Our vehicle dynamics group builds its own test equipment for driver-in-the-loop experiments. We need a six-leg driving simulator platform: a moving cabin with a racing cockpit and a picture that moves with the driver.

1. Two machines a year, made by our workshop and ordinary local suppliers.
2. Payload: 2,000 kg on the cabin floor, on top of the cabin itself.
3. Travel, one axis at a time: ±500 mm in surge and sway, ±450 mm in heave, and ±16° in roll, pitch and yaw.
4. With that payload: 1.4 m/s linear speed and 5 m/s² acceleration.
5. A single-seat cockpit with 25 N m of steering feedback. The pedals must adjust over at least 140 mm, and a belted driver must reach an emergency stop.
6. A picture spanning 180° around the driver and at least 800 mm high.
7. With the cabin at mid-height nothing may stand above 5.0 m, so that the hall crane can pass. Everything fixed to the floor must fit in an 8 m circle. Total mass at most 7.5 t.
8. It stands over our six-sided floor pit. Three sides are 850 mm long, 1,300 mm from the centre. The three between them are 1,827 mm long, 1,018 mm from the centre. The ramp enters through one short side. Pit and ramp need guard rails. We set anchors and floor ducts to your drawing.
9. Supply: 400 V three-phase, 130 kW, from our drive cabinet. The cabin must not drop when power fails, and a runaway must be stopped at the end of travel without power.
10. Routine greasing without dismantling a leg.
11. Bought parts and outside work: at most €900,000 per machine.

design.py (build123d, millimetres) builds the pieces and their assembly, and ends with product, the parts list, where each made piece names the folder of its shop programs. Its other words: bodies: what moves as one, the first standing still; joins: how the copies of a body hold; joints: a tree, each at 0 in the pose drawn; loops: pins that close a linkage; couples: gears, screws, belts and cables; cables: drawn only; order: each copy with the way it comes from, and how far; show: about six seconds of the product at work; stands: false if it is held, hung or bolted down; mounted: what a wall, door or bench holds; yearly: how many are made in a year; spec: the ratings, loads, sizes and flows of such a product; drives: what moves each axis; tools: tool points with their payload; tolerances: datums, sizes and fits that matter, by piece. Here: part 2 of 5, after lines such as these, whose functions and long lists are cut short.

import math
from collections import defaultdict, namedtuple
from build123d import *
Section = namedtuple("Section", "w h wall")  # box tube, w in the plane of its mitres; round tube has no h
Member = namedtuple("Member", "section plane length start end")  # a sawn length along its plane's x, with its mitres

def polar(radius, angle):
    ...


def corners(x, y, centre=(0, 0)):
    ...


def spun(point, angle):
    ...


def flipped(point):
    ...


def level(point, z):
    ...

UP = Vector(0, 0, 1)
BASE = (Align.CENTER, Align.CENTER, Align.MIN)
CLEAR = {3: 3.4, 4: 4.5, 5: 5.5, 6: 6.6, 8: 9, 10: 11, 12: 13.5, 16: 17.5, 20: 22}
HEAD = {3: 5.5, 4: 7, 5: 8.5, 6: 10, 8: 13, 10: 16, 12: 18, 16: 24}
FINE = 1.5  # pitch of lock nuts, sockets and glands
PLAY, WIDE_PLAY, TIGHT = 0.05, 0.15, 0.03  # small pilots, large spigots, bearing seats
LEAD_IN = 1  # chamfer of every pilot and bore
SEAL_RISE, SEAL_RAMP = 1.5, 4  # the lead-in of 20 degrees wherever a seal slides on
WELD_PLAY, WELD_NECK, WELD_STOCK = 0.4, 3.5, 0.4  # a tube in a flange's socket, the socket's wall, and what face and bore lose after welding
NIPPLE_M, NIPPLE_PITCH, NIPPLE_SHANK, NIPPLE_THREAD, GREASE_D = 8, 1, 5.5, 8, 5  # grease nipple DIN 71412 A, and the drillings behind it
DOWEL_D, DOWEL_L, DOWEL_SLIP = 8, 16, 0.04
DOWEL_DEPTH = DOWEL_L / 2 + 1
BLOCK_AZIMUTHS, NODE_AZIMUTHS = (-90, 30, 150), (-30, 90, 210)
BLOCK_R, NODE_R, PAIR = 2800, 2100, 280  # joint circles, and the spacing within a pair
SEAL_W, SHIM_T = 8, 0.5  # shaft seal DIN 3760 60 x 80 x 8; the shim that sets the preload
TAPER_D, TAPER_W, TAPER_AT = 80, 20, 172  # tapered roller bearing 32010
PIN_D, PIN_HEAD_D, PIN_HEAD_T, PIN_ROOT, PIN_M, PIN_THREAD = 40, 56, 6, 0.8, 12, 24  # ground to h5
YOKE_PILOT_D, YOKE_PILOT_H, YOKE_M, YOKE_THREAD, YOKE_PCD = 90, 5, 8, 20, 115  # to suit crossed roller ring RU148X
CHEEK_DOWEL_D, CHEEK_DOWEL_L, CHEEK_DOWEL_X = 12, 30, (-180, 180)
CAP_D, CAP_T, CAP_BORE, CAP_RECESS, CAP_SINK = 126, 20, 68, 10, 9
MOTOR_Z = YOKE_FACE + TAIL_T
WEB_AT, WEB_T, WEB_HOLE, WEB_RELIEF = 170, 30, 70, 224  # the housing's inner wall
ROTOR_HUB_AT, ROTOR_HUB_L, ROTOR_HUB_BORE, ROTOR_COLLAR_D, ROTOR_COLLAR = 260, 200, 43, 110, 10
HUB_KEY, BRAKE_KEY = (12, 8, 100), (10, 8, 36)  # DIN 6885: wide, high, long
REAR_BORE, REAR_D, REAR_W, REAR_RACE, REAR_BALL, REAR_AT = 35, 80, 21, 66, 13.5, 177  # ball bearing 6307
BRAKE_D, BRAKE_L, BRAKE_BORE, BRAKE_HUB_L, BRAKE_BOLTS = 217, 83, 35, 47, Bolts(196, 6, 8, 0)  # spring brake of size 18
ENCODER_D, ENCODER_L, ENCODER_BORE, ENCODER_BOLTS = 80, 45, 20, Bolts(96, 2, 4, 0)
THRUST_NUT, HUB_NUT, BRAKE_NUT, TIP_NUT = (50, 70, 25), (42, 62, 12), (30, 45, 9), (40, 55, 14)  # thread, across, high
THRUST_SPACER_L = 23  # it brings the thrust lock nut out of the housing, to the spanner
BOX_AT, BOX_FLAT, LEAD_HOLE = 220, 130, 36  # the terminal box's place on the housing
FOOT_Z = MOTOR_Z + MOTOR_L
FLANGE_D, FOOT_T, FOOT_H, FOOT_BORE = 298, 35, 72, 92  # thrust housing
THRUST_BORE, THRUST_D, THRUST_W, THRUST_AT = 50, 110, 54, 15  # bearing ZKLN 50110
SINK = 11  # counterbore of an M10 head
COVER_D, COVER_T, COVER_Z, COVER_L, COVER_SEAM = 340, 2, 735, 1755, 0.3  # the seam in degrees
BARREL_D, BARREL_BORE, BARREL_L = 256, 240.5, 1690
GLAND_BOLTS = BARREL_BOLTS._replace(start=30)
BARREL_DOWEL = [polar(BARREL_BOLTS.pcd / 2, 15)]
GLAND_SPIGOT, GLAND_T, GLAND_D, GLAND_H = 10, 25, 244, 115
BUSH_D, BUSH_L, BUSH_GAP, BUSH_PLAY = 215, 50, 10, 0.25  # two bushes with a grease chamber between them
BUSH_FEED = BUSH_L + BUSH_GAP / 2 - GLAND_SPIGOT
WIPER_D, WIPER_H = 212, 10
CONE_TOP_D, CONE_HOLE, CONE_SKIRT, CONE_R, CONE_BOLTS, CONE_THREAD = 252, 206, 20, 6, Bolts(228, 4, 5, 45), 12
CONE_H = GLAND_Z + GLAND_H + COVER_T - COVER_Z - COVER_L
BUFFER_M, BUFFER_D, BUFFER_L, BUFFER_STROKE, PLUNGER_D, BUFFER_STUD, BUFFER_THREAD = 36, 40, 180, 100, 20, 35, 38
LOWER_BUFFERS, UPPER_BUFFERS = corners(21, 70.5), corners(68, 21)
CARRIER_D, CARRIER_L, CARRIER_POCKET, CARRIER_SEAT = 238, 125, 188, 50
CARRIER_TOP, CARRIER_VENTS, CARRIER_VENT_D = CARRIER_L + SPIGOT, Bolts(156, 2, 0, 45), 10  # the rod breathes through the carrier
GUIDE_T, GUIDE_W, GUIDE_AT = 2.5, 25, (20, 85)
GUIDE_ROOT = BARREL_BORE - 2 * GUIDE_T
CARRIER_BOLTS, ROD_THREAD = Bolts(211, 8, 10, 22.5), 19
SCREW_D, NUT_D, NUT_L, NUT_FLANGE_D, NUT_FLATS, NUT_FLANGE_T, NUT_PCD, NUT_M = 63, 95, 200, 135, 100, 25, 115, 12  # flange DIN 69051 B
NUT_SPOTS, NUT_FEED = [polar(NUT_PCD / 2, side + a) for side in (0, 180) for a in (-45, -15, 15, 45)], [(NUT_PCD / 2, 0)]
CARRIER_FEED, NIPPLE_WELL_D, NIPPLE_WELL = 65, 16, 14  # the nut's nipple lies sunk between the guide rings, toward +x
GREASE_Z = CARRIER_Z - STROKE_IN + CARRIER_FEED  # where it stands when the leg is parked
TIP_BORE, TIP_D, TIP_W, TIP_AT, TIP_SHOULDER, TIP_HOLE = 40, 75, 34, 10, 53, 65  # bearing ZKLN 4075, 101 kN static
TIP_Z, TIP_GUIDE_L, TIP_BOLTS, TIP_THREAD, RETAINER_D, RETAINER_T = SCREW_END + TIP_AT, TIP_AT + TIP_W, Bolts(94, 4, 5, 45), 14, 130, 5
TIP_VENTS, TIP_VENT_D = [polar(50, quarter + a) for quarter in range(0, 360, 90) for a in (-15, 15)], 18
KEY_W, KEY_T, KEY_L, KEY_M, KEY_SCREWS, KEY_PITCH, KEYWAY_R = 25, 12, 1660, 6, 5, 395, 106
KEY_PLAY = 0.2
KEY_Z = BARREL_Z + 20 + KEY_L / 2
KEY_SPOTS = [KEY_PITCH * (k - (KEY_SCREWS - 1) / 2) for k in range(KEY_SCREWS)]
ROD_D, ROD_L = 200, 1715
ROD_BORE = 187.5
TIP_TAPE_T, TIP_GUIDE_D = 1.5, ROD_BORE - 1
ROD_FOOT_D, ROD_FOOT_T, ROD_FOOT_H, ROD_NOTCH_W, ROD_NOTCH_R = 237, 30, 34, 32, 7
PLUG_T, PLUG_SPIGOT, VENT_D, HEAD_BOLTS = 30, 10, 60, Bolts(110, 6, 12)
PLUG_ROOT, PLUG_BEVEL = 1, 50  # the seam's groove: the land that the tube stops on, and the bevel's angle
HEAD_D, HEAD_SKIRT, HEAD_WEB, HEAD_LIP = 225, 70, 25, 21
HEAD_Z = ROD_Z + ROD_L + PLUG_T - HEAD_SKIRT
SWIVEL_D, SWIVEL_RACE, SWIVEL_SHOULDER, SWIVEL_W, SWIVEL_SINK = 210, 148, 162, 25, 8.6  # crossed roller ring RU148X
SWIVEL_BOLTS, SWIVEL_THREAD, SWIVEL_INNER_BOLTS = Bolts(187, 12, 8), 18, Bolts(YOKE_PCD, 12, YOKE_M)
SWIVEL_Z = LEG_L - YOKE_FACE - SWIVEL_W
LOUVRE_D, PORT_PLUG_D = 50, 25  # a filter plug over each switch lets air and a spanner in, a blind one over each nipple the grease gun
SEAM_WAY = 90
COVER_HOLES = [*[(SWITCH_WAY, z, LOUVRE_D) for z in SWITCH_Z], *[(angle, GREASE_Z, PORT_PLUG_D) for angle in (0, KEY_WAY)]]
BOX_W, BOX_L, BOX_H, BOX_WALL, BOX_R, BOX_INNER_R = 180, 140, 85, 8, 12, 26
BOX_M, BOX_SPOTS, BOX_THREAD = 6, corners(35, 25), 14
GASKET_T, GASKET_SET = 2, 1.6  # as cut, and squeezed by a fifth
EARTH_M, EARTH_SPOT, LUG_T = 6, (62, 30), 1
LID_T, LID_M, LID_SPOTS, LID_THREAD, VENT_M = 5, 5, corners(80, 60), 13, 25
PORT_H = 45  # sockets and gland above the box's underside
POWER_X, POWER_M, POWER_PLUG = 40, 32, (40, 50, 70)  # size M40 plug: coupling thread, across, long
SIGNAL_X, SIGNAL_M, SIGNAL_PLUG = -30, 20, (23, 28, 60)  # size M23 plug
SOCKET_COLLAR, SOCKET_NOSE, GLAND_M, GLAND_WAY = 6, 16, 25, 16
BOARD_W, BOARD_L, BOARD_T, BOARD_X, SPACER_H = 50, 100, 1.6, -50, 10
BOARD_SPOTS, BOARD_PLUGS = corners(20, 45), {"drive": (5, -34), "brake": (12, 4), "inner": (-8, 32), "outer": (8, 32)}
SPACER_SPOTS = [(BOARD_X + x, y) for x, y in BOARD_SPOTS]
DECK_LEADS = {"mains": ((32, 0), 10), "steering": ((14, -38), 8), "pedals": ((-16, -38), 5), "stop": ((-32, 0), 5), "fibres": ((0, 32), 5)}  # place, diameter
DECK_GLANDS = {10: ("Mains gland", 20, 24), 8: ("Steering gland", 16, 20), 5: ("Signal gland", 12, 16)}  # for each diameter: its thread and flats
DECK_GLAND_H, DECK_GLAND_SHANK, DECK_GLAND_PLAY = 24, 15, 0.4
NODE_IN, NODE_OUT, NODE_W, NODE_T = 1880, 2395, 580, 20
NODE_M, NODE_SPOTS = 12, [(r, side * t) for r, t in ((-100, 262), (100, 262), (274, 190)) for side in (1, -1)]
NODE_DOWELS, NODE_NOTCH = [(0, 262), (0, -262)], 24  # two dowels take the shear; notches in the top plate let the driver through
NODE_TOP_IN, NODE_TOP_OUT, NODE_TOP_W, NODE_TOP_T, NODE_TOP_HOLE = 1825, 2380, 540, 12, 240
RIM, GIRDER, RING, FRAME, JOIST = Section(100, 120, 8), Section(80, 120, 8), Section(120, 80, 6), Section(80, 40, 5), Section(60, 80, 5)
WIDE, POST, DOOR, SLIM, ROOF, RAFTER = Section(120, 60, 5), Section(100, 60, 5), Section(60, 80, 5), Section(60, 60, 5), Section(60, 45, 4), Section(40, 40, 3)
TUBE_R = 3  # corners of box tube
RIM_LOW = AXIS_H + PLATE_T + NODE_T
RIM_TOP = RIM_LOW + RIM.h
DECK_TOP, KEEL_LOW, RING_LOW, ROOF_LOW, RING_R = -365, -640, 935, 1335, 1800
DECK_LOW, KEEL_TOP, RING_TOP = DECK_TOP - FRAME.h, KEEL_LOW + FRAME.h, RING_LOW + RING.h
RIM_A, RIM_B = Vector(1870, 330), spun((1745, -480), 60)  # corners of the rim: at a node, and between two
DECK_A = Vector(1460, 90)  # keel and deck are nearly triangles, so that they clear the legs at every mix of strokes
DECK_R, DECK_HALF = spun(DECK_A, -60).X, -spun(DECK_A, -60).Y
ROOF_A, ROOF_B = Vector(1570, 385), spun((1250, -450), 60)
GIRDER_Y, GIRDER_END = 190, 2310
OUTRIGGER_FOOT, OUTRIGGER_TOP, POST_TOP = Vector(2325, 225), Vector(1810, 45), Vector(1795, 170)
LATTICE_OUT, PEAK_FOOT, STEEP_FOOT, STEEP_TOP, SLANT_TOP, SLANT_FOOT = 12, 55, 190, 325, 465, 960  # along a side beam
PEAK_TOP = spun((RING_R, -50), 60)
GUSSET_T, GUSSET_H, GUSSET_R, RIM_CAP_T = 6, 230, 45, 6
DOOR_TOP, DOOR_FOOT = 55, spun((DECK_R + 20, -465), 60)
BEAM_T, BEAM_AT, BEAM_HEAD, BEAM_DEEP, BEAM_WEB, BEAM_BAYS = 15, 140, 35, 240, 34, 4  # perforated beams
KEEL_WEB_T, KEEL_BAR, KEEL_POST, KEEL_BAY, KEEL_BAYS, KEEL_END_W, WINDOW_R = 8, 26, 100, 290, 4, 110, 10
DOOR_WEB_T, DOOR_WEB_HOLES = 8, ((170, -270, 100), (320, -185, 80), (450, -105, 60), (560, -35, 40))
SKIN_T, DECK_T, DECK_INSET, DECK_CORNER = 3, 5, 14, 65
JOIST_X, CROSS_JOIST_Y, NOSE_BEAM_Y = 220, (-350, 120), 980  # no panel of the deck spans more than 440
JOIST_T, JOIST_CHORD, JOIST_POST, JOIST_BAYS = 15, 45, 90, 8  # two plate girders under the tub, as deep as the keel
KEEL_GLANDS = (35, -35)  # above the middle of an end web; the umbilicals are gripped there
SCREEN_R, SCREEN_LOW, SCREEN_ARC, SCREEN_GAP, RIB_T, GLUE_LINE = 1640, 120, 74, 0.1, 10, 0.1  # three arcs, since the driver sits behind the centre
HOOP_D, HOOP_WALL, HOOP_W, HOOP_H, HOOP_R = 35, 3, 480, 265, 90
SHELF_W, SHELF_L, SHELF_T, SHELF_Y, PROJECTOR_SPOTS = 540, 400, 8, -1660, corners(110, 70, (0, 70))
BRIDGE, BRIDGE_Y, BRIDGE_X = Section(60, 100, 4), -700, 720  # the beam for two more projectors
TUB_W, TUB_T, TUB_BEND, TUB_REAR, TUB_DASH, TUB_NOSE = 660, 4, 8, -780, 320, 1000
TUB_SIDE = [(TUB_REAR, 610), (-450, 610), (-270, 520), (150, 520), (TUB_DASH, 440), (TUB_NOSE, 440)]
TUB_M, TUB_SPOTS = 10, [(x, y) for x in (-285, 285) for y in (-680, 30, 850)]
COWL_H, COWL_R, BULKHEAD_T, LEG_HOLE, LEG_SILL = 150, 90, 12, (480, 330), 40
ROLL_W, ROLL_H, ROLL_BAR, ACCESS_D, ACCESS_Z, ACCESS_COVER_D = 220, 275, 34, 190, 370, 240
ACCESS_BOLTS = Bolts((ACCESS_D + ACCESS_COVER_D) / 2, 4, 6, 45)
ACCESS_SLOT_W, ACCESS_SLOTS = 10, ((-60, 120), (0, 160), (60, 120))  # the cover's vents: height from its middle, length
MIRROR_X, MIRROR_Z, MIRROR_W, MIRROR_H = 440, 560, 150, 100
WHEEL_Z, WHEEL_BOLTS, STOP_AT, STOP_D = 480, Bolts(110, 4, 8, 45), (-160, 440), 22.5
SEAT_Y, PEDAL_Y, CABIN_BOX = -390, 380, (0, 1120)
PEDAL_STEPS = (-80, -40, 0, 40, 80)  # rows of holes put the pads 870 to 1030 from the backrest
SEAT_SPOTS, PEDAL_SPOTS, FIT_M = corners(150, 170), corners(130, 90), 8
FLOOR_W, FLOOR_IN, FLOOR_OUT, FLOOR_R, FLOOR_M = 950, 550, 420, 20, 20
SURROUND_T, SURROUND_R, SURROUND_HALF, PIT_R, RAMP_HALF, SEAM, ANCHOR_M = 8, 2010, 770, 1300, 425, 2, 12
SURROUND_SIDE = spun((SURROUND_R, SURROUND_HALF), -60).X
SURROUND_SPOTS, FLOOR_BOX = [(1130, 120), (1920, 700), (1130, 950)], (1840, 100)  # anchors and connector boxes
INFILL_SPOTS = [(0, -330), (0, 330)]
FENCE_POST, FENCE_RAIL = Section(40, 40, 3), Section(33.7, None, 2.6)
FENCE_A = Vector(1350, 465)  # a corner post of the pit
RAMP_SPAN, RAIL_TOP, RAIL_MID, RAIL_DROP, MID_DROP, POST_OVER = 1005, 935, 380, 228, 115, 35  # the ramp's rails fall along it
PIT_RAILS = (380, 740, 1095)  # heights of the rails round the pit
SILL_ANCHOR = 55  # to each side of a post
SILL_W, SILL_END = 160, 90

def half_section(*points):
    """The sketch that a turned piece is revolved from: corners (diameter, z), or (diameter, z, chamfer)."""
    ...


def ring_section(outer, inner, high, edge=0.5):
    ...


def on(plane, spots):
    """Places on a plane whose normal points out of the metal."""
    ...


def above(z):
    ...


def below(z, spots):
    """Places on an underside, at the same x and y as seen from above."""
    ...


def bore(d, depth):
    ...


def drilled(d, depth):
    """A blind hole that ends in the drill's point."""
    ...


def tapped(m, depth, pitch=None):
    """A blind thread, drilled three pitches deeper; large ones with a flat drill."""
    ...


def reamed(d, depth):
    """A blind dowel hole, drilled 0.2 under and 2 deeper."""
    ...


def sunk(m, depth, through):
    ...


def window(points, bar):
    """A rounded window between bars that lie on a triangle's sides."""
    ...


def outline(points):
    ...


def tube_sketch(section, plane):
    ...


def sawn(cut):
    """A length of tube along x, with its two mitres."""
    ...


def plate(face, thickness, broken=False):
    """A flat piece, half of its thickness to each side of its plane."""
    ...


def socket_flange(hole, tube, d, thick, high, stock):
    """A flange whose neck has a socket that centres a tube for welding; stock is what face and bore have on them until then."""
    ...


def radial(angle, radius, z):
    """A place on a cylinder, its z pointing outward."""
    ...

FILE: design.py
def make_guide_key():
    """A bronze bar along the barrel's wall that keeps the nut from turning."""
    with BuildPart() as part:
        Box(KEY_W, KEY_T, KEY_L)
        with on(Plane.XZ.offset(KEY_T / 2), [(0, z) for z in KEY_SPOTS]):
            bore(KEY_M, KEY_T)
        with on(Plane.XZ.offset(KEY_T / 2), [(0, GREASE_Z - KEY_Z)]):
            bore(NIPPLE_M, KEY_T)
    return part.part


def turned_carrier():
    pilot = ROD_BORE - WIDE_PLAY
    grooves = [p for z in GUIDE_AT for p in ((CARRIER_D, z), (GUIDE_ROOT, z), (GUIDE_ROOT, z + GUIDE_W), (CARRIER_D, z + GUIDE_W))]
    with BuildPart() as part:
        revolve(half_section((CARRIER_POCKET, 0, LEAD_IN), (CARRIER_D, 0, LEAD_IN), *grooves, (CARRIER_D, CARRIER_L, LEAD_IN), (pilot, CARRIER_L),
                             (pilot, CARRIER_TOP, LEAD_IN), (NUT_D, CARRIER_TOP, LEAD_IN), (NUT_D, CARRIER_SEAT, LEAD_IN), (CARRIER_POCKET, CARRIER_SEAT)), Axis.Z)
    return part.part


def make_nut_carrier():
    """It joins nut and rod, carries the eight buffers, and leads grease from its nipple to the port in the nut's flange."""
    with BuildPart() as part:
        add(turned_carrier())
        with below(CARRIER_SEAT, NUT_SPOTS):
            tapped(NUT_M, PIN_THREAD)
        for spots, d in ((LOWER_BUFFERS, BUFFER_M), (CARRIER_VENTS.spots, CARRIER_VENT_D)):
            with below(CARRIER_SEAT, spots):
                bore(d, CARRIER_TOP - CARRIER_SEAT)
        with on(above(CARRIER_TOP), UPPER_BUFFERS):
            tapped(BUFFER_M, BUFFER_THREAD, FINE)
        with below(0, CARRIER_BOLTS.spots):
            sunk(CARRIER_BOLTS.m, SINK, CARRIER_TOP)
        with Locations((0, -KEYWAY_R, 0)):
            Box(KEY_W + KEY_PLAY, CARRIER_D, CARRIER_TOP, align=(Align.CENTER, Align.MAX, Align.MIN), mode=Mode.SUBTRACT)
        with Locations(radial(0, CARRIER_D / 2, CARRIER_FEED)):
            bore(NIPPLE_WELL_D, NIPPLE_WELL)
        with Locations(radial(0, CARRIER_D / 2 - NIPPLE_WELL, CARRIER_FEED)):
            tapped(NIPPLE_M, NIPPLE_THREAD, NIPPLE_PITCH)
            drilled(GREASE_D, (CARRIER_D - NUT_PCD) / 2 - NIPPLE_WELL)
        with below(CARRIER_SEAT, NUT_FEED):
            drilled(GREASE_D + 1, CARRIER_FEED - CARRIER_SEAT + GREASE_D)
    return part.part


def turned_rod_foot(stock=0):
    return socket_flange(ROD_BORE, ROD_D, ROD_FOOT_D, ROD_FOOT_T, ROD_FOOT_H, stock)


def make_rod_foot():
    with BuildPart() as part:
        add(turned_rod_foot())
        with below(0, CARRIER_BOLTS.spots):
            tapped(CARRIER_BOLTS.m, ROD_THREAD)
        with BuildSketch():
            with Locations((0, 1 - KEYWAY_R)):
                RectangleRounded(ROD_NOTCH_W, ROD_NOTCH_W, ROD_NOTCH_R, align=(Align.CENTER, Align.MAX))
        extrude(amount=ROD_FOOT_T, mode=Mode.SUBTRACT)
    return part.part


def make_rod():
    with BuildPart() as part:
        extrude(tube_sketch(Section(ROD_D, None, (ROD_D - ROD_BORE) / 2), Plane.XY), ROD_L)
    return part.part


def turned_rod_plug(stock=0):
    """stock: what the outside has on it until it is ground."""
    d, spigot, root = ROD_D + 2 * stock, ROD_BORE - WELD_PLAY, ROD_BORE + 2 * PLUG_ROOT
    groove, ramp = (d - root) / 2 * math.tan(math.radians(PLUG_BEVEL)), SEAL_RAMP * (1 + stock / SEAL_RISE)
    with BuildPart() as part:
        revolve(half_section((VENT_D, -PLUG_SPIGOT, LEAD_IN), (spigot, -PLUG_SPIGOT, LEAD_IN), (spigot, 0), (root, 0), (d, groove), (d, PLUG_T - ramp),
                             (ROD_D - 2 * SEAL_RISE, PLUG_T), (VENT_D, PLUG_T, LEAD_IN)), Axis.Z)
    return part.part


def make_rod_plug():
    """Its bevel and the tube's end form the groove of a full-depth weld, backed by the spigot. Tube, bead and plug are then ground as one,
    and bushes and wiper slide on over the ramp."""
    with BuildPart() as part:
        add(turned_rod_plug())
        with on(above(PLUG_T), HEAD_BOLTS.spots):
            tapped(HEAD_BOLTS.m, PIN_THREAD)
    return part.part


def make_tip_guide():
    """It slides in the hollow rod on a guide tape, keeps the screw's free end from whirling, and is the outer end stop."""
    d, root, band = TIP_GUIDE_D, ROD_BORE - 2 * TIP_TAPE_T, TIP_AT + GUIDE_W
    with BuildPart() as part:
        revolve(half_section((TIP_HOLE, 0, LEAD_IN), (d, 0, LEAD_IN), (d, TIP_AT), (root, TIP_AT), (root, band), (d, band), (d, TIP_GUIDE_L, LEAD_IN),
                             (TIP_D, TIP_GUIDE_L, LEAD_IN), (TIP_D, TIP_AT), (TIP_HOLE, TIP_AT)), Axis.Z)
        with below(0, TIP_VENTS):
            bore(TIP_VENT_D, TIP_GUIDE_L)
        with on(above(TIP_GUIDE_L), TIP_BOLTS.spots):
            tapped(TIP_BOLTS.m, TIP_THREAD)
    return part.part


def make_tip_retainer():
    """It shuts the tip bearing's outer ring in against the guide's shoulder, and leaves the guide's vents open."""
    with BuildSketch() as face:
        Circle(RETAINER_D / 2)
        Circle(TIP_HOLE / 2, mode=Mode.SUBTRACT)
        with Locations(*TIP_BOLTS.spots):
            Circle(CLEAR[TIP_BOLTS.m] / 2, mode=Mode.SUBTRACT)
        with Locations(*TIP_VENTS):
            Circle(TIP_VENT_D / 2, mode=Mode.SUBTRACT)
    return plate(face.sketch, RETAINER_T)


def make_gland():
    d, seat, free = BARREL_BORE - WIDE_PLAY, 2 * BUSH_L + BUSH_GAP - GLAND_SPIGOT, ROD_D + 3
    with BuildPart() as part:
        revolve(half_section((BUSH_D, -GLAND_SPIGOT, LEAD_IN), (d, -GLAND_SPIGOT, LEAD_IN), (d, 0), (FLANGE_D, 0, LEAD_IN), (FLANGE_D, GLAND_T, LEAD_IN),
                             (GLAND_D, GLAND_T),
                             (GLAND_D, GLAND_H, LEAD_IN), (WIPER_D, GLAND_H, 0.5), (WIPER_D, GLAND_H - WIPER_H), (free, GLAND_H - WIPER_H), (free, seat),
                             (BUSH_D, seat)), Axis.Z)
        with below(0, GLAND_BOLTS.spots):
            bore(CLEAR[GLAND_BOLTS.m], GLAND_T)
        with Locations(radial(0, GLAND_D / 2, BUSH_FEED)):
            bore(NIPPLE_M, (GLAND_D - ROD_D) / 2)
        with below(0, BARREL_DOWEL):
            reamed(DOWEL_D, DOWEL_DEPTH)
        with on(above(GLAND_H), CONE_BOLTS.spots):
            tapped(CONE_BOLTS.m, CONE_THREAD)
    return part.part


def make_rod_bush():
    with BuildPart() as part:
        revolve(ring_section(BUSH_D - WIDE_PLAY, ROD_D + BUSH_PLAY, BUSH_L, LEAD_IN), Axis.Z)
    return part.part


def make_rod_head():
    """Its skirt reaches down over the rod's seam."""
    floor, seat, skirt = HEAD_SKIRT + HEAD_WEB, SWIVEL_Z - HEAD_Z, ROD_D + WIDE_PLAY
    with BuildPart() as part:
        revolve(half_section((skirt, 0, LEAD_IN), (HEAD_D, 0, 3), (HEAD_D, seat + HEAD_LIP, 2), (SWIVEL_D, seat + HEAD_LIP, LEAD_IN), (SWIVEL_D, seat),
                             (SWIVEL_SHOULDER, seat),
                             (SWIVEL_SHOULDER, floor), (VENT_D, floor), (VENT_D, HEAD_SKIRT), (skirt, HEAD_SKIRT)), Axis.Z)
        with on(above(floor), HEAD_BOLTS.spots):
            bore(CLEAR[HEAD_BOLTS.m], HEAD_WEB)
        with on(above(seat), SWIVEL_BOLTS.spots):
            tapped(SWIVEL_BOLTS.m, SWIVEL_THREAD)
    return part.part


def make_barrel_cover():
    """A rolled shell over barrel, switches and leads; its welded seam runs along +x."""
    with BuildPart() as part:
        revolve(half_section((COVER_D - 2 * COVER_T, 0), (COVER_D, 0), (COVER_D, COVER_L), (COVER_D - 2 * COVER_T, COVER_L)), Axis.Z, 360 - COVER_SEAM)
        for angle, z, d in COVER_HOLES:
            with Locations(radial(angle - SEAM_WAY, COVER_D / 2, z - COVER_Z)):
                bore(d, 4 * COVER_T)
    return part.part


def cone_inside():
    """The inside of the spun cone, from its flat top down: (radius, depth)."""
    return [(CONE_HOLE / 2, COVER_T), (CONE_TOP_D / 2, COVER_T), (COVER_D / 2 - COVER_T, CONE_H - CONE_SKIRT), (COVER_D / 2 - COVER_T, CONE_H)]


def cone_port():
    """The place on the cone's outside that faces the gland's nipple, z out of the sheet."""
    (near, top), (far, low) = cone_inside()[1:3]
    slope, depth = (far - near) / (low - top), GLAND_H + COVER_T - BUSH_FEED
    return Pos(near + slope * (depth - top), 0, depth) * Rot(0, 90 + math.degrees(math.atan(slope)), 0) * Pos(0, 0, COVER_T)


def make_cover_cone():
    with BuildPart() as part:
        with BuildSketch(Plane.XZ):
            with BuildLine():
                FilletPolyline(*cone_inside(), radius=CONE_R)
                offset(amount=COVER_T, side=Side.RIGHT)
            make_face()
        revolve(axis=Axis.Z)
        with below(0, CONE_BOLTS.spots):
            bore(CLEAR[CONE_BOLTS.m], COVER_T)
        with Locations(cone_port()):
            bore(PORT_PLUG_D, 2 * COVER_T)
    return part.part


# ---------------------------------------------------------------- terminal box

PORTS = {"power": (POWER_X, -1, POWER_M), "signal": (SIGNAL_X, -1, SIGNAL_M), "gland": (0, 1, GLAND_M)}


def port(name):
    """Where a socket or the gland stands on the box's wall, z outward."""
    x, side, _ = PORTS[name]
    return Pos(x, side * BOX_L / 2, PORT_H) * Rot(-90 * side, 0, 0)


def box_shell(*holes):
    """A box with its lid's threads, sockets' threads and earth screw; holes: (places, diameter) in its floor."""
    with BuildPart() as part:
        with BuildSketch():
            RectangleRounded(BOX_W, BOX_L, BOX_R)
        extrude(amount=BOX_H)
        with BuildSketch(above(BOX_WALL)):
            RectangleRounded(BOX_W - 2 * BOX_WALL, BOX_L - 2 * BOX_WALL, BOX_INNER_R)
        extrude(amount=BOX_H, mode=Mode.SUBTRACT)
        for spots, d in (*holes, ([EARTH_SPOT], EARTH_M)):
            with on(above(BOX_WALL), spots):
                bore(d, BOX_WALL)
        with on(above(BOX_H), LID_SPOTS):
            tapped(LID_M, LID_THREAD)
        for name, (_, _, m) in PORTS.items():
            with Locations(port(name)):
                bore(m, BOX_WALL + 1)
    return part.part


def make_terminal_box():
    return box_shell(([(0, 0)], LEAD_HOLE), (BOX_SPOTS, CLEAR[BOX_M]), (SPACER_SPOTS, 3))


def make_cabin_box():
    """It hangs floor up, and every hole in that floor is a thread that a gland or a screw fills."""
    return box_shell((BOX_SPOTS, BOX_M), *[([(x, -y)], DECK_GLANDS[d][1]) for (x, y), d in DECK_LEADS.values()])


def lid_face():
    with BuildSketch() as face:
        RectangleRounded(BOX_W, BOX_L, BOX_R)
        with Locations(*LID_SPOTS):
            Circle(CLEAR[LID_M] / 2, mode=Mode.SUBTRACT)
    return face.sketch


def make_box_lid():
    with BuildSketch() as face:
        add(lid_face())
        Circle(VENT_M / 2, mode=Mode.SUBTRACT)
    return plate(face.sketch, LID_T)


def make_box_gasket():
    with BuildSketch() as face:
        add(lid_face())
        RectangleRounded(BOX_W - 2 * BOX_WALL, BOX_L - 2 * BOX_WALL, BOX_INNER_R, mode=Mode.SUBTRACT)
    return plate(face.sketch, GASKET_T)


def make_leg_board():
    with BuildPart() as part:
        Box(BOARD_W, BOARD_L, BOARD_T, align=BASE)
        with on(above(BOARD_T), BOARD_SPOTS):
            bore(3.2, BOARD_T)
    return part.part


# ---------------------------------------------------------------- the cabin's and the fence's tubes


def member(section, a, b, first=UP, last=UP):
    """The tube from a to b whose end faces are square to first and last."""
    along = (b - a).normalized()
    leans = [n - along * n.dot(along) for n in (first, last)]
    lean = max(leans, key=lambda v: v.length)
    across = lean.normalized() if lean.length > 1e-6 else UP.cross(along) if abs(along.Z) < 0.5 else Vector(0, 1, 0)
    mitres = [math.degrees(math.atan(-n.dot(across) / n.dot(along))) for n in (first, last)]
    return Member(section, Plane(a, along, along.cross(across)), (b - a).length, *mitres)


def chord(section, z, before, a, b, after):
    """One side of a level frame, mitred to its neighbours."""
    ways = [(q - p).normalized() for p, q in ((before, a), (a, b), (b, after))]
    return member(section, level(a, z), level(b, z), ways[0] + ways[1], ways[1] + ways[2])


def square(section, a, b):
    return member(section, a, b, b - a, b - a)


def across(point):
    """The like point of the next node."""
    return spun(flipped(point), 120)


def on_ring(angle):
    return spun((RING_R, 0, RING_TOP), angle)


SIDE_WAY = (RIM_A - RIM_B).normalized()
SIDE_OUT = UP.cross(SIDE_WAY)


def on_side(along, z, out=0):
    return level(RIM_B + SIDE_WAY * along + SIDE_OUT * out, z)


def on_roof(share):
    return level(ROOF_A + (ROOF_B - ROOF_A) * share, ROOF_LOW)


RIM_MID, ROOF_MID = RIM_LOW + RIM.h / 2, ROOF_LOW + ROOF.h / 2
RIM_CROSS = chord(RIM, RIM_MID, flipped(RIM_B), flipped(RIM_A), RIM_A, RIM_B)
RIM_SIDE = chord(RIM, RIM_MID, flipped(RIM_A), RIM_A, RIM_B, across(RIM_B))
RIM_MIDDLE = chord(RIM, RIM_MID, RIM_A, RIM_B, across(RIM_B), across(RIM_A))
FRAME_SHORT = chord(FRAME, 0, flipped(across(DECK_A)), flipped(DECK_A), DECK_A, across(DECK_A))
FRAME_LONG = chord(FRAME, 0, flipped(DECK_A), DECK_A, across(DECK_A), spun(DECK_A, 120))
ROOF_SHORT = chord(ROOF, ROOF_MID, flipped(ROOF_B), flipped(ROOF_A), ROOF_A, ROOF_B)
ROOF_SIDE = chord(ROOF, ROOF_MID, flipped(ROOF_A), ROOF_A, ROOF_B, across(ROOF_B))
ROOF_MIDDLE = chord(ROOF, ROOF_MID, ROOF_A, ROOF_B, across(ROOF_B), across(ROOF_A))
NODE_GIRDER = square(GIRDER, Vector(RIM_A.X + RIM.w / 2, GIRDER_Y, RIM_MID), Vector(GIRDER_END - GIRDER.w / 2, GIRDER_Y, RIM_MID))
NODE_END = square(GIRDER, Vector(GIRDER_END, -GIRDER_Y - GIRDER.w / 2, RIM_MID), Vector(GIRDER_END, GIRDER_Y + GIRDER.w / 2, RIM_MID))
BELLY_STRUT = member(SLIM, level(DECK_A, DECK_TOP), level(RIM_A, RIM_LOW))
DOOR_POST = member(DOOR, level(DOOR_FOOT, KEEL_TOP), on_side(DOOR_TOP, RIM_LOW))
PEAK_STRUT = member(SLIM, on_side(PEAK_FOOT, RIM_TOP), level(PEAK_TOP, RING_LOW))
STEEP_STRUT = member(WIDE, on_side(STEEP_FOOT, RIM_TOP, LATTICE_OUT), on_side(STEEP_TOP, RING_LOW, LATTICE_OUT))
SLANT_STRUT = member(WIDE, on_side(SLANT_FOOT, RIM_TOP, LATTICE_OUT), on_side(SLANT_TOP, RING_LOW, LATTICE_OUT))
NODE_POST = member(POST, level(RIM_A + Vector(0, 5), RIM_TOP), level(POST_TOP, RING_LOW))
OUTRIGGER = member(SLIM, level(OUTRIGGER_FOOT, RIM_TOP + NODE_TOP_T), level(OUTRIGGER_TOP, RING_LOW))
NODE_RAFTER = member(RAFTER, on_ring(0), Vector(ROOF_A.X, 0, ROOF_LOW))
CORNER_RAFTER = member(RAFTER, on_ring(4), level(ROOF_A - Vector(0, 35), ROOF_LOW))
OUTER_DIAGONAL = member(RAFTER, on_ring(30), on_roof(0.1))
INNER_DIAGONAL = member(RAFTER, on_ring(33.5), on_roof(0.88))
DOOR_RAFTER = member(RAFTER, on_ring(49), level(ROOF_B + (across(ROOF_B) - ROOF_B) * 0.03, ROOF_LOW))


def edge_x(radius, azimuth, y):
    """Where the line at y meets a frame's side that is square to that azimuth."""
    c, s = polar(1, azimuth)
    return (radius - y * s) / c


JOIST_Z, FRAME_IN = DECK_TOP - JOIST.h / 2, FRAME.w / 2
JOIST_FROM, JOIST_TO = FRAME_IN - DECK_R, NOSE_BEAM_Y - FRAME_IN
CROSS_JOISTS = [member(JOIST, Vector(JOIST_X + JOIST_T / 2, y, JOIST_Z), Vector(edge_x(DECK_R - FRAME_IN, 30, y), y, JOIST_Z), Vector(1, 0), spun((1, 0), 30))
                for y in CROSS_JOIST_Y]
NOSE_HALF = edge_x(DECK_R - FRAME_IN, 30, NOSE_BEAM_Y)
NOSE_BEAM = member(FRAME, Vector(-NOSE_HALF, NOSE_BEAM_Y), Vector(NOSE_HALF, NOSE_BEAM_Y), spun((1, 0), -30), spun((1, 0), 30))
BRIDGE_HALF = edge_x(ROOF_A.X - ROOF.w / 2, -30, BRIDGE_Y)
BRIDGE_MID = ROOF_LOW + ROOF.h - BRIDGE.h / 2
ROOF_BRIDGE = member(BRIDGE, Vector(-BRIDGE_HALF, BRIDGE_Y, BRIDGE_MID), Vector(BRIDGE_HALF, BRIDGE_Y, BRIDGE_MID), spun((1, 0), 30), spun((1, 0), -30))

POST_HALF = FENCE_POST.w / 2
FENCE_FACE = FENCE_A - Vector(POST_HALF, 0)  # where a long side's rails meet a corner post
FENCE_MID = (FENCE_FACE + across(FENCE_FACE)) / 2
FENCE_WAY = spun((0, 1), 60)
POSTS = [square(FENCE_POST, Vector(0, 0, SURROUND_T), Vector(0, 0, top + POST_OVER))
         for top in (PIT_RAILS[-1], RAIL_TOP - RAIL_DROP, RAIL_TOP - 2 * RAIL_DROP)]
SHORT_RAIL = square(FENCE_RAIL, Vector(FENCE_A.X, POST_HALF - FENCE_A.Y), Vector(FENCE_A.X, FENCE_A.Y - POST_HALF))
LONG_RAIL = member(FENCE_RAIL, FENCE_FACE, FENCE_MID - FENCE_WAY * POST_HALF, Vector(1, 0), FENCE_WAY)
RAMP_RAILS = [member(FENCE_RAIL, Vector(POST_HALF, 0, 0), Vector(RAMP_SPAN - POST_HALF, 0, -drop), Vector(1, 0), Vector(1, 0))
              for drop in (RAIL_DROP, MID_DROP)]


def make_rim_cross_beam():
    return sawn(RIM_CROSS)


def make_rim_side_beam():
    return sawn(RIM_SIDE)


def make_rim_middle_beam():
    return sawn(RIM_MIDDLE)


def make_short_frame_beam():
    return sawn(FRAME_SHORT)


def make_long_frame_beam():
    return sawn(FRAME_LONG)


def make_short_roof_beam():
    return sawn(ROOF_SHORT)


def make_side_roof_beam():
    return sawn(ROOF_SIDE)


def make_middle_roof_beam():
    return sawn(ROOF_MIDDLE)


def make_node_girder():
    return sawn(NODE_GIRDER)


def make_node_end_beam():
    return sawn(NODE_END)


def make_belly_strut():
    return sawn(BELLY_STRUT)


def make_door_post():
    return sawn(DOOR_POST)

def make_peak_strut():
    return sawn(PEAK_STRUT)


def make_steep_strut():
    return sawn(STEEP_STRUT)


def make_slant_strut():
    return sawn(SLANT_STRUT)


def make_node_post():
    return sawn(NODE_POST)


def make_outrigger_strut():
    return sawn(OUTRIGGER)


def make_node_rafter():
    return sawn(NODE_RAFTER)


def make_corner_rafter():
    return sawn(CORNER_RAFTER)


def make_outer_diagonal():
    return sawn(OUTER_DIAGONAL)


def make_inner_diagonal():
    return sawn(INNER_DIAGONAL)


def make_middle_rafter():
    return sawn(DOOR_RAFTER)


def make_cross_joist():
    return sawn(CROSS_JOISTS[0])


def make_short_joist():
    return sawn(CROSS_JOISTS[1])


def make_nose_beam():
    return sawn(NOSE_BEAM)


def make_roof_bridge():
    return sawn(ROOF_BRIDGE)


def make_tall_post():
    return sawn(POSTS[0])


def make_middle_post():
    return sawn(POSTS[1])


def make_low_post():
    return sawn(POSTS[2])


def make_short_rail():
    return sawn(SHORT_RAIL)


def make_long_rail():
    return sawn(LONG_RAIL)


def make_ramp_handrail():
    return sawn(RAMP_RAILS[0])


def make_ramp_knee_rail():
    return sawn(RAMP_RAILS[1])


def make_ring_segment():
    """A third of the roof ring, rolled from box tube."""
    with BuildPart() as part:
        revolve(tube_sketch(RING, Plane.XZ.shift_origin((RING_R, 0, 0))), Axis.Z, 120)
    return part.part


def hoop(section, width, height, radius):
    """A tube bent to a U that stands on z = 0."""
    with BuildPart() as part:
        with BuildLine(Plane.XZ) as path:
            FilletPolyline((-width / 2, 0), (-width / 2, height), (width / 2, height), (width / 2, 0), radius=radius)
        sweep(tube_sketch(section, Plane((-width / 2, 0, 0))), path.line)
    return part.part


def make_guard_hoop():
    return hoop(Section(HOOP_D, None, HOOP_WALL), HOOP_W, HOOP_H, HOOP_R)


# ---------------------------------------------------------------- the cabin's plates and panels


def upright(origin, way):
    """An upright plane through origin: x along way, y up."""
    return Plane(level(origin, 0), level(way, 0), level(way, 0).cross(UP))


BEAM_START = on_side(BEAM_AT, 0)
BEAM_PLANE = upright(BEAM_START, DECK_A - BEAM_START)
BEAM_L = (DECK_A - BEAM_START).length
LATTICE_PLANE = upright(on_side(0, 0, LATTICE_OUT + (WIDE.h + GUSSET_T) / 2), SIDE_WAY)
DOOR_PLANE = upright(DOOR_FOOT, DOOR_POST.plane.x_dir)
KEEL_MID = (KEEL_TOP + DECK_LOW) / 2
KEEL_WEB_PLANE = upright(spun((DECK_R - FRAME_IN + KEEL_WEB_T / 2, 0), 60), spun((0, 1), 60))
END_WEB_PLANE = upright(Vector(DECK_A.X - FRAME_IN + KEEL_WEB_T / 2, 0), Vector(0, 1))
RIM_CAP_WAY = (RIM_B - RIM_A).normalized() + (across(RIM_B) - RIM_B).normalized()
RIM_CAP_PLANE = upright(RIM_B + RIM_CAP_WAY.normalized() * RIM_CAP_T / 2, UP.cross(RIM_CAP_WAY))


def make_perforated_beam():
    """It hangs keel and deck from the rim; a tongue at its foot goes in between them."""
    slant = abs(BEAM_PLANE.x_dir.dot(spun((1, 0), 60)))
    wall = BEAM_L - (FRAME_IN + BEAM_T / 2 * math.sqrt(1 - slant**2)) / slant - 0.2
    knee, tongue = DECK_TOP + 75, BEAM_L - 30
    top, low = (Vector(BEAM_HEAD, RIM_LOW), Vector(wall, knee)), (Vector(-BEAM_HEAD, RIM_LOW - BEAM_DEEP), Vector(wall, knee - BEAM_DEEP))
    with BuildSketch() as face:
        add(outline([(-BEAM_HEAD, RIM_LOW), top[0], top[1], (wall, DECK_LOW), (tongue, DECK_LOW), (tongue, KEEL_TOP), (wall, KEEL_TOP), low[1], low[0]]))
        inset = Vector(0, BEAM_WEB * 0.7)
        tops = [top[0] + (top[1] - top[0]) * (k / BEAM_BAYS * 0.98) - inset for k in range(BEAM_BAYS + 1)]
        lows = [low[0] + (low[1] - low[0]) * (0.04 + k / BEAM_BAYS * 0.92) + inset for k in range(BEAM_BAYS + 1)]
        for k in range(BEAM_BAYS):
            add(window([tops[k], lows[k], tops[k + 1]], BEAM_WEB), mode=Mode.SUBTRACT)
            add(window([lows[k], lows[k + 1], tops[k + 1]], BEAM_WEB), mode=Mode.SUBTRACT)
    return plate(face.sketch, BEAM_T, broken=True)


def make_long_joist():
    """It carries tub and payload to the keel's and the deck's frame at the door, and to their nose beams."""
    low, top = KEEL_LOW + JOIST_CHORD - BEAM_WEB / 2, DECK_TOP - JOIST_CHORD + BEAM_WEB / 2
    bay = (JOIST_TO - JOIST_FROM - 2 * JOIST_POST) / JOIST_BAYS
    with BuildSketch() as face:
        add(outline([(JOIST_FROM, KEEL_LOW), (JOIST_TO, KEEL_LOW), (JOIST_TO, DECK_TOP), (JOIST_FROM, DECK_TOP)]))
        for k in range(JOIST_BAYS):
            near, far = (JOIST_FROM + JOIST_POST + n * bay for n in (k, k + 1))
            first, second = (top, low) if k % 2 == 0 else (low, top)
            add(window([(near, first), (near, second), (far, second)], BEAM_WEB), mode=Mode.SUBTRACT)
            add(window([(near, first), (far, first), (far, second)], BEAM_WEB), mode=Mode.SUBTRACT)
    return plate(face.sketch, JOIST_T, broken=True)


def make_keel_web():
    """A web between keel and deck, with a post in the middle and diagonals to both sides."""
    length = 2 * DECK_HALF - FRAME.w
    with BuildSketch() as face:
        with Locations((0, KEEL_MID)):
            Rectangle(length, DECK_LOW - KEEL_TOP)
        start = (KEEL_POST - KEEL_BAR) / 2
        bay = min(KEEL_BAY, (length / 2 - start - KEEL_BAR) / KEEL_BAYS)
        for side in (1, -1):
            for k in range(KEEL_BAYS):
                near, far = side * (start + k * bay), side * (start + (k + 1) * bay)
                first, second = (DECK_LOW, KEEL_TOP) if k % 2 == 0 else (KEEL_TOP, DECK_LOW)
                add(window([(near, first), (near, second), (far, second)], KEEL_BAR), mode=Mode.SUBTRACT)
                add(window([(near, first), (far, first), (far, second)], KEEL_BAR), mode=Mode.SUBTRACT)
    return plate(face.sketch, KEEL_WEB_T, broken=True)


def make_keel_end_web():
    with BuildSketch() as face:
        with Locations((0, KEEL_MID)):
            Rectangle(KEEL_END_W, DECK_LOW - KEEL_TOP)
        with Locations(*[(0, KEEL_MID + z) for z in KEEL_GLANDS]):
            Circle(GLAND_M / 2, mode=Mode.SUBTRACT)
    return plate(face.sketch, KEEL_WEB_T)


def make_door_web():
    """A perforated gusset behind each door post; x runs from the post's foot."""
    lean = math.radians(abs(DOOR_POST.start))

    def post(z):
        return (z - KEEL_TOP) * math.tan(lean) - DOOR.w / 2 / math.cos(lean), z

    foot = DECK_R - spun(DOOR_FOOT, -60).X - DECK_INSET / 2
    with BuildSketch() as face:
        add(outline([(foot, DECK_TOP), post(DECK_TOP), post(RIM_LOW - 30), (foot, DECK_TOP + 110)]))
        for x, z, d in DOOR_WEB_HOLES:
            with Locations((x, z)):
                Circle(d / 2, mode=Mode.SUBTRACT)
    return plate(face.sketch, DOOR_WEB_T)


def lattice_edge(foot, top, z, side):
    """How far along the side beam a wide strut's edge lies at a height."""
    rise = RING_LOW - RIM_TOP
    return foot + (top - foot) * (z - RIM_TOP) / rise + side * (WIDE.w / 2 - 8) * math.hypot(rise, top - foot) / rise, z


def make_apex_gusset():
    low, crotch = RING_LOW - GUSSET_H, RING_LOW - GUSSET_H / 2.6
    with BuildSketch() as face:
        add(outline([lattice_edge(STEEP_FOOT, STEEP_TOP, RING_LOW, -1), lattice_edge(STEEP_FOOT, STEEP_TOP, low, -1),
                     lattice_edge(STEEP_FOOT, STEEP_TOP, low, 1),
                     ((lattice_edge(STEEP_FOOT, STEEP_TOP, crotch, 1)[0] + lattice_edge(SLANT_FOOT, SLANT_TOP, crotch, -1)[0]) / 2, crotch),
                     lattice_edge(SLANT_FOOT, SLANT_TOP, low, -1), lattice_edge(SLANT_FOOT, SLANT_TOP, low, 1),
                     lattice_edge(SLANT_FOOT, SLANT_TOP, RING_LOW, 1)]))
        fillet(face.vertices().filter_by(lambda v: abs(v.Y - crotch) < 1), GUSSET_R)
    return plate(face.sketch, GUSSET_T)


def make_rim_cap():
    with BuildSketch() as face:
        with Locations((0, RIM_MID)):
            RectangleRounded(RIM.w, RIM.h - 2, TUBE_R)
    return plate(face.sketch, RIM_CAP_T)


def make_node_plate():
    with BuildSketch() as face:
        with Locations(((NODE_IN + NODE_OUT) / 2 - NODE_R, 0)):
            RectangleRounded(NODE_OUT - NODE_IN, NODE_W, FLOOR_R)
            Circle(NODE_TOP_HOLE / 2, mode=Mode.SUBTRACT)
        for spots, d in ((NODE_SPOTS, CLEAR[NODE_M]), (NODE_DOWELS, CHEEK_DOWEL_D + DOWEL_SLIP)):
            with Locations(*spots):
                Circle(d / 2, mode=Mode.SUBTRACT)
    return plate(face.sketch, NODE_T)


def make_node_top_plate():
    with BuildSketch() as face:
        with Locations(((NODE_TOP_IN + NODE_TOP_OUT) / 2 - NODE_R, 0)):
            RectangleRounded(NODE_TOP_OUT - NODE_TOP_IN, NODE_TOP_W, FLOOR_R)
            Circle(NODE_TOP_HOLE / 2, mode=Mode.SUBTRACT)
        with Locations(*NODE_SPOTS):
            RectangleRounded(NODE_NOTCH, NODE_NOTCH, TUBE_R, mode=Mode.SUBTRACT)
    return plate(face.sketch, NODE_TOP_T, broken=True)


def facet(a, b, c):
    """The plane through a level edge a-b of the rim and a corner c of the deck."""
    a, b, c = level(a, RIM_LOW), level(b, RIM_LOW), level(c, DECK_TOP)
    return Plane(a, b - a, (b - a).cross(c - a))


def flank(plane, thickness, toward):
    """That face of an upright strut or beam which looks toward a point: (a point on it, its normal)."""
    normal = plane.z_dir * math.copysign(1, plane.z_dir.dot(toward - plane.origin))
    return plane.origin + normal * thickness / 2, normal


def panel(plane, *flanks):
    """A belly panel, trimmed to rim, deck and the flanks that it is welded to."""
    points = [Vector(x, y) for x, y in corners(2 * RING_R, 2 * RING_R)]
    for origin, normal in ((Vector(0, 0, RIM_LOW), -UP), (Vector(0, 0, DECK_TOP), UP), *flanks):
        room = [normal.dot(plane.from_local_coords(p) - origin) - abs(normal.dot(plane.z_dir)) * SKIN_T / 2 - 0.1 for p in points]
        kept = []
        for k, p in enumerate(points):
            if room[k - 1] * room[k] < 0:
                kept.append(points[k - 1] + (p - points[k - 1]) * (room[k - 1] / (room[k - 1] - room[k])))
            if room[k] >= 0:
                kept.append(p)
        points = kept
    return plate(outline(points), SKIN_T)


NODE_FACET, SIDE_FACET, MIDDLE_FACET = facet(flipped(RIM_A), RIM_A, DECK_A), facet(RIM_A, RIM_B, DECK_A), facet(RIM_B, across(RIM_B), DECK_A)


def make_node_panel():
    origin, normal = flank(BELLY_STRUT.plane, SLIM.h, Vector(RIM_A.X, 0))
    return panel(NODE_FACET, (origin, normal), (flipped(origin), flipped(normal)))


def make_side_panel():
    return panel(SIDE_FACET, flank(BELLY_STRUT.plane, SLIM.h, RIM_B), flank(BEAM_PLANE, BEAM_T, RIM_A))


def make_middle_panel():
    flanks = [flank(BEAM_PLANE, BEAM_T, Vector(0, 0)), flank(BELLY_STRUT.plane, SLIM.h, RIM_B)]
    return panel(MIDDLE_FACET, *flanks, *[(across(origin), across(normal)) for origin, normal in flanks])


def shifted(spots, x, y):
    return [(x + u, y + v) for u, v in spots]


COCKPIT_SCREWS = shifted(SEAT_SPOTS, 0, SEAT_Y) + shifted(PEDAL_SPOTS, 0, PEDAL_Y)
COCKPIT_SPOTS = COCKPIT_SCREWS + [spot for step in PEDAL_STEPS if step for spot in shifted(PEDAL_SPOTS, 0, PEDAL_Y + step)]


def make_deck():
    near = Vector(DECK_A.X - DECK_INSET, DECK_A.Y - DECK_CORNER)
    far = spun((DECK_R - DECK_INSET, DECK_CORNER - DECK_HALF), 60)
    with BuildSketch() as face:
        add(outline([spun(p, azimuth) for azimuth in NODE_AZIMUTHS for p in (flipped(far), flipped(near), near, far)]))
        glands = [(shifted([spot], *CABIN_BOX), DECK_GLANDS[lead][1] + DECK_GLAND_PLAY) for spot, lead in DECK_LEADS.values()]
        for spots, d in ((TUB_SPOTS, CLEAR[TUB_M]), (COCKPIT_SPOTS, CLEAR[FIT_M]), (shifted(BOX_SPOTS, *CABIN_BOX), CLEAR[BOX_M]), *glands):
            with Locations(*spots):
                Circle(d / 2, mode=Mode.SUBTRACT)
    return plate(face.sketch, DECK_T)


def make_screen_panel():
    with BuildPart() as part:
        inner, high = 2 * SCREEN_R, RING_TOP - SCREEN_LOW
        revolve(half_section((inner, 0), (inner + 2 * SKIN_T, 0), (inner + 2 * SKIN_T, high), (inner, high)), Axis.Z, SCREEN_ARC - SCREEN_GAP)
    return part.part


def make_screen_rib():
    inner, outer = SCREEN_R + SKIN_T + GLUE_LINE, RING_R - RING.w / 2 - 0.1
    with BuildSketch() as face:
        Circle(outer)
        Circle(inner, mode=Mode.SUBTRACT)
        add(outline([(0, 0), polar(2 * outer, 0), polar(2 * outer, SCREEN_ARC - SCREEN_GAP)]), mode=Mode.INTERSECT)
    return plate(face.sketch, RIB_T)


def make_projector_shelf():
    with BuildSketch() as face:
        RectangleRounded(SHELF_W, SHELF_L, FLOOR_R)
        with Locations(*PROJECTOR_SPOTS):
            Circle(CLEAR[FIT_M] / 2, mode=Mode.SUBTRACT)
    return plate(face.sketch, SHELF_T)


# ---------------------------------------------------------------- the tub

TUB_LOW = TUB_SIDE[-1][1]
STOP_SEAT = Pos(TUB_T - TUB_W / 2, *STOP_AT) * Rot(0, 90, 0)  # on the left wall, in a belted driver's reach


def channel(width, height, radius):
    """A U of tub sheet in the xz plane, open upward."""
    with BuildSketch(Plane.XZ) as sketch:
        for inset, mode in ((0, Mode.ADD), (TUB_T, Mode.SUBTRACT)):
            with Locations((0, height)):
                RectangleRounded(width - 2 * inset, 2 * (height - inset), radius + TUB_T - inset, mode=mode)
        Rectangle(width, height, align=(Align.CENTER, Align.MIN), mode=Mode.INTERSECT)
    return sketch.sketch


def make_tub():
    with BuildPart() as part:
        extrude(channel(TUB_W, TUB_SIDE[0][1], TUB_BEND), TUB_NOSE, both=True)
        with BuildSketch(Plane.YZ):
            add(outline([(TUB_REAR, 0), *TUB_SIDE, (TUB_NOSE, 0)]))
        extrude(amount=TUB_W, both=True, mode=Mode.INTERSECT)
        for spots, m in ((TUB_SPOTS, TUB_M), (COCKPIT_SPOTS, FIT_M)):
            with on(above(TUB_T), spots):
                bore(CLEAR[m], TUB_T)
        with Locations(STOP_SEAT):
            bore(STOP_D, TUB_T)
    return part.part


def make_cowl():
    with BuildPart() as part:
        extrude(channel(TUB_W, COWL_H, COWL_R), (TUB_NOSE - TUB_DASH - BULKHEAD_T) / 2, both=True)
    return part.part


def arch(width, low, high, radius):
    """A bulkhead's outline with round shoulders."""
    with BuildSketch() as sketch:
        with Locations((0, low)):
            Rectangle(width, high - low, align=(Align.CENTER, Align.MIN))
        fillet(sketch.vertices().group_by(Axis.Y)[-1], radius)
    return sketch.sketch


def make_rear_bulkhead():
    """It closes the tub behind the seat and carries the roll hoop."""
    top = TUB_SIDE[0][1] + TUB_T
    with BuildSketch() as face:
        add(arch(TUB_W, 0, top, 2 * FLOOR_R))
        for inset, mode in ((0, Mode.ADD), (ROLL_BAR, Mode.SUBTRACT)):
            with BuildSketch(mode=mode) as bow:
                foot = top + 2 * inset - (0 if inset else 1)
                add(outline([(inset - ROLL_W / 2 - 20, foot), (ROLL_W / 2 + 20 - inset, foot), (ROLL_W / 3 - inset, top + ROLL_H - inset),
                             (inset - ROLL_W / 3, top + ROLL_H - inset)]))
                fillet(bow.vertices().group_by(Axis.Y)[-1], ROLL_W / 3 - inset)
        with Locations((0, ACCESS_Z)):
            Circle(ACCESS_D / 2, mode=Mode.SUBTRACT)
            with Locations(*ACCESS_BOLTS.spots):
                Circle(ACCESS_BOLTS.m / 2, mode=Mode.SUBTRACT)
    return plate(face.sketch, BULKHEAD_T)


def make_access_cover():
    with BuildSketch() as face:
        Circle(ACCESS_COVER_D / 2)
        with Locations(*ACCESS_BOLTS.spots):
            Circle(CLEAR[ACCESS_BOLTS.m] / 2, mode=Mode.SUBTRACT)
        for y, length in ACCESS_SLOTS:
            with Locations((0, y)):
                SlotOverall(length, ACCESS_SLOT_W, mode=Mode.SUBTRACT)
    return plate(face.sketch, TUB_T)


def make_dash_bulkhead():
    """It stands in the tub, carries the steering unit, and ends in two mirrors."""
    inner = TUB_W - 2 * TUB_T
    with BuildSketch() as face:
        add(arch(TUB_W, TUB_LOW, TUB_LOW + COWL_H, COWL_R + TUB_T))
        with BuildSketch() as foot:
            with Locations((0, TUB_T)):
                Rectangle(inner - 0.4, TUB_LOW, align=(Align.CENTER, Align.MIN))
            fillet(foot.vertices().group_by(Axis.Y)[0], 2 * TUB_BEND)
        with Locations((0, MIRROR_Z - MIRROR_H / 3)):
            Rectangle(2 * MIRROR_X, MIRROR_H / 4)
        with Locations((MIRROR_X, MIRROR_Z), (-MIRROR_X, MIRROR_Z)):
            RectangleRounded(MIRROR_W, MIRROR_H, FLOOR_R)
        RectangleRounded(LEG_HOLE[0], 2 * (LEG_HOLE[1] + LEG_SILL), COWL_R, mode=Mode.SUBTRACT)  # open to the floor, for the pedals
        with Locations(*shifted(WHEEL_BOLTS.spots, 0, WHEEL_Z)):
            Circle(CLEAR[WHEEL_BOLTS.m] / 2, mode=Mode.SUBTRACT)
    return plate(face.sketch, BULKHEAD_T)


def make_front_bulkhead():
    with BuildSketch() as face:
        add(arch(TUB_W, 0, TUB_LOW + COWL_H, COWL_R + TUB_T))
        with Locations((0, LEG_HOLE[1] / 2 + LEG_SILL)):
            RectangleRounded(*LEG_HOLE, COWL_R, mode=Mode.SUBTRACT)
    return plate(face.sketch, BULKHEAD_T)


# ---------------------------------------------------------------- the pit's surround


def box_way(x, y):
    """The holes under a terminal box that stands on the floor, over a cable duct."""
    with Locations((x, y)):
        Circle(LEAD_HOLE / 2, mode=Mode.SUBTRACT)
        with Locations(*[(v, u) for u, v in BOX_SPOTS]):
            Circle(BOX_M / 2, mode=Mode.SUBTRACT)


def make_surround_plate():
    """Half of one side of the pit; x points at a floor block."""
    inner, outer = spun((PIT_R, -RAMP_HALF), 60), spun((SURROUND_SIDE, -RAMP_HALF), 60)
    with BuildSketch() as face:
        add(outline([(inner.X, SEAM / 2), (SURROUND_R, SEAM / 2), (SURROUND_R, SURROUND_HALF), outer, inner]))
        with Locations(*SURROUND_SPOTS):
            Circle(CLEAR[ANCHOR_M] / 2, mode=Mode.SUBTRACT)
        box_way(*FLOOR_BOX)
    return plate(face.sketch, SURROUND_T, broken=True)


def make_infill_plate():
    with BuildSketch() as face:
        Rectangle(SURROUND_SIDE - PIT_R, 2 * (RAMP_HALF - SEAM))
        with Locations(*INFILL_SPOTS):
            Circle(CLEAR[ANCHOR_M] / 2, mode=Mode.SUBTRACT)
        box_way(0, 0)
    return plate(face.sketch, SURROUND_T, broken=True)


SILL_FROM, SILL_TO = SURROUND_SIDE + SEAM, FENCE_A.X + 2 * RAMP_SPAN + SILL_END
SILL_SPOTS = [(FENCE_A.X + k * RAMP_SPAN, side * SILL_ANCHOR) for k in (1, 2) for side in (1, -1)]


def make_ramp_sill():
    with BuildSketch() as face:
        with Locations(((SILL_FROM + SILL_TO) / 2, 0)):
            RectangleRounded(SILL_TO - SILL_FROM, SILL_W, 5)
        with Locations(*SILL_SPOTS):
            Circle(CLEAR[ANCHOR_M] / 2, mode=Mode.SUBTRACT)
    return plate(face.sketch, SURROUND_T, broken=True)


# ---------------------------------------------------------------- bought parts


def make_screw(m, length):
    """ISO 4762."""
    head, key = HEAD[m], {3: 2.5, 4: 3, 5: 4, 6: 5, 8: 6, 10: 8, 12: 10, 16: 14}[m]
    with BuildPart() as part:
        revolve(half_section((0, -length), (m, -length, min(0.6, 0.12 * m)), (m, 0), (head, 0), (head, m, 0.1 * m), (0, m)), Axis.Z)
        with BuildSketch(above(m)):
            RegularPolygon(key / 2, 6, major_radius=False)
        extrude(amount=-0.55 * m, mode=Mode.SUBTRACT)
    return part.part


def make_tub_nut():
    """ISO 7040, with its locking collar."""
    m, flats, hexagon, high = TUB_M, 16, 8.4, 11.4
    with BuildPart() as part:
        with BuildSketch():
            RegularPolygon(flats / 2, 6, major_radius=False)
        extrude(amount=hexagon)
        Cylinder(flats / 2 - 0.2, high, align=BASE)
        Cylinder(m / 2, high, align=BASE, mode=Mode.SUBTRACT)
    return part.part


def make_dowel(d, length):
    """ISO 2338."""
    with BuildPart() as part:
        revolve(half_section((0, 0), (d, 0, d / 10), (d, length, d / 10), (0, length)), Axis.Z)
    return part.part


def make_ring(outer, inner, high):
    """A bearing's ring, a washer, a wiper, or half of a frameless motor."""
    with BuildPart() as part:
        revolve(ring_section(outer, inner, high, 0.6), Axis.Z)
    return part.part


def make_shim():
    with BuildPart() as part:
        revolve(ring_section(TAPER_D - WIDE_PLAY, CAP_BORE, SHIM_T, 0.1), Axis.Z)
    return part.part


def make_inner_ring(inner, race, high):
    with BuildPart() as part:
        revolve(half_section((inner, 0, 0.6), (race, 0), (race, high), (inner, high, 0.6)), Axis.Z)
    return part.part


def make_outer_ring(outer, race, high):
    with BuildPart() as part:
        revolve(half_section((race + 0.1, 0), (outer, 0, 0.6), (outer, high, 0.6), (race + 0.1, high)), Axis.Z)
    return part.part


def make_rear_inner():
    """The 6307's inner ring with its row of balls."""
    with BuildPart() as part:
        add(make_inner_ring(REAR_BORE, REAR_RACE, REAR_W))
        with Locations((0, 0, REAR_W / 2)):
            Torus((REAR_BORE + REAR_D) / 4, REAR_BALL / 2)
    return part.part


def make_rear_outer():
    """The balls in its groove keep it on the inner ring, while it slides in the housing."""
    with BuildPart() as part:
        add(make_outer_ring(REAR_D, REAR_RACE, REAR_W))
        with Locations((0, 0, REAR_W / 2)):
            Torus((REAR_BORE + REAR_D) / 4, REAR_BALL / 2 + PLAY, mode=Mode.SUBTRACT)
    return part.part


def make_swivel_outer():
    with BuildPart() as part:
        add(make_outer_ring(SWIVEL_D, SWIVEL_RACE, SWIVEL_W))
        with on(above(SWIVEL_W), SWIVEL_BOLTS.spots):
            bore(14, SWIVEL_SINK)
            bore(CLEAR[SWIVEL_BOLTS.m], SWIVEL_W)
    return part.part


def make_swivel_inner():
    with BuildPart() as part:
        add(make_inner_ring(YOKE_PILOT_D, SWIVEL_RACE, SWIVEL_W))
        with below(0, SWIVEL_INNER_BOLTS.spots):
            bore(SWIVEL_INNER_BOLTS.m, SWIVEL_W)
    return part.part


def make_lock_nut(m, d, high):
    with BuildPart() as part:
        revolve(ring_section(d, m, high), Axis.Z)
        with PolarLocations(d / 2, 4):
            Box(5, 6, high, align=BASE, mode=Mode.SUBTRACT)
    return part.part


def make_key(wide, high, length):
    with BuildPart() as part:
        with BuildSketch(Plane.YZ):
            SlotOverall(length, wide, rotation=90)
        extrude(amount=high)
    return part.part


HUB_Z, REAR_Z, THRUST_Z = MOTOR_Z + ROTOR_HUB_AT, MOTOR_Z + REAR_AT, FOOT_Z + THRUST_AT
BRAKE_Z = MOTOR_Z + WEB_AT - BRAKE_L
BRAKE_HUB_Z = REAR_Z - BRAKE_HUB_L
SCREW_TAIL, SCREW_TIP = BRAKE_Z - ENCODER_L - 10, TIP_Z + TIP_W + TIP_NUT[2] + 2
THRUST_NUT_Z, HUB_NUT_Z, BRAKE_NUT_Z = THRUST_Z - THRUST_SPACER_L - THRUST_NUT[2], HUB_Z - HUB_NUT[2], BRAKE_HUB_Z - BRAKE_NUT[2]
KEYS = [(HUB_KEY, ROTOR_HUB_BORE, HUB_Z + ROTOR_HUB_L / 2), (BRAKE_KEY, BRAKE_BORE, BRAKE_HUB_Z + BRAKE_HUB_L / 2)]
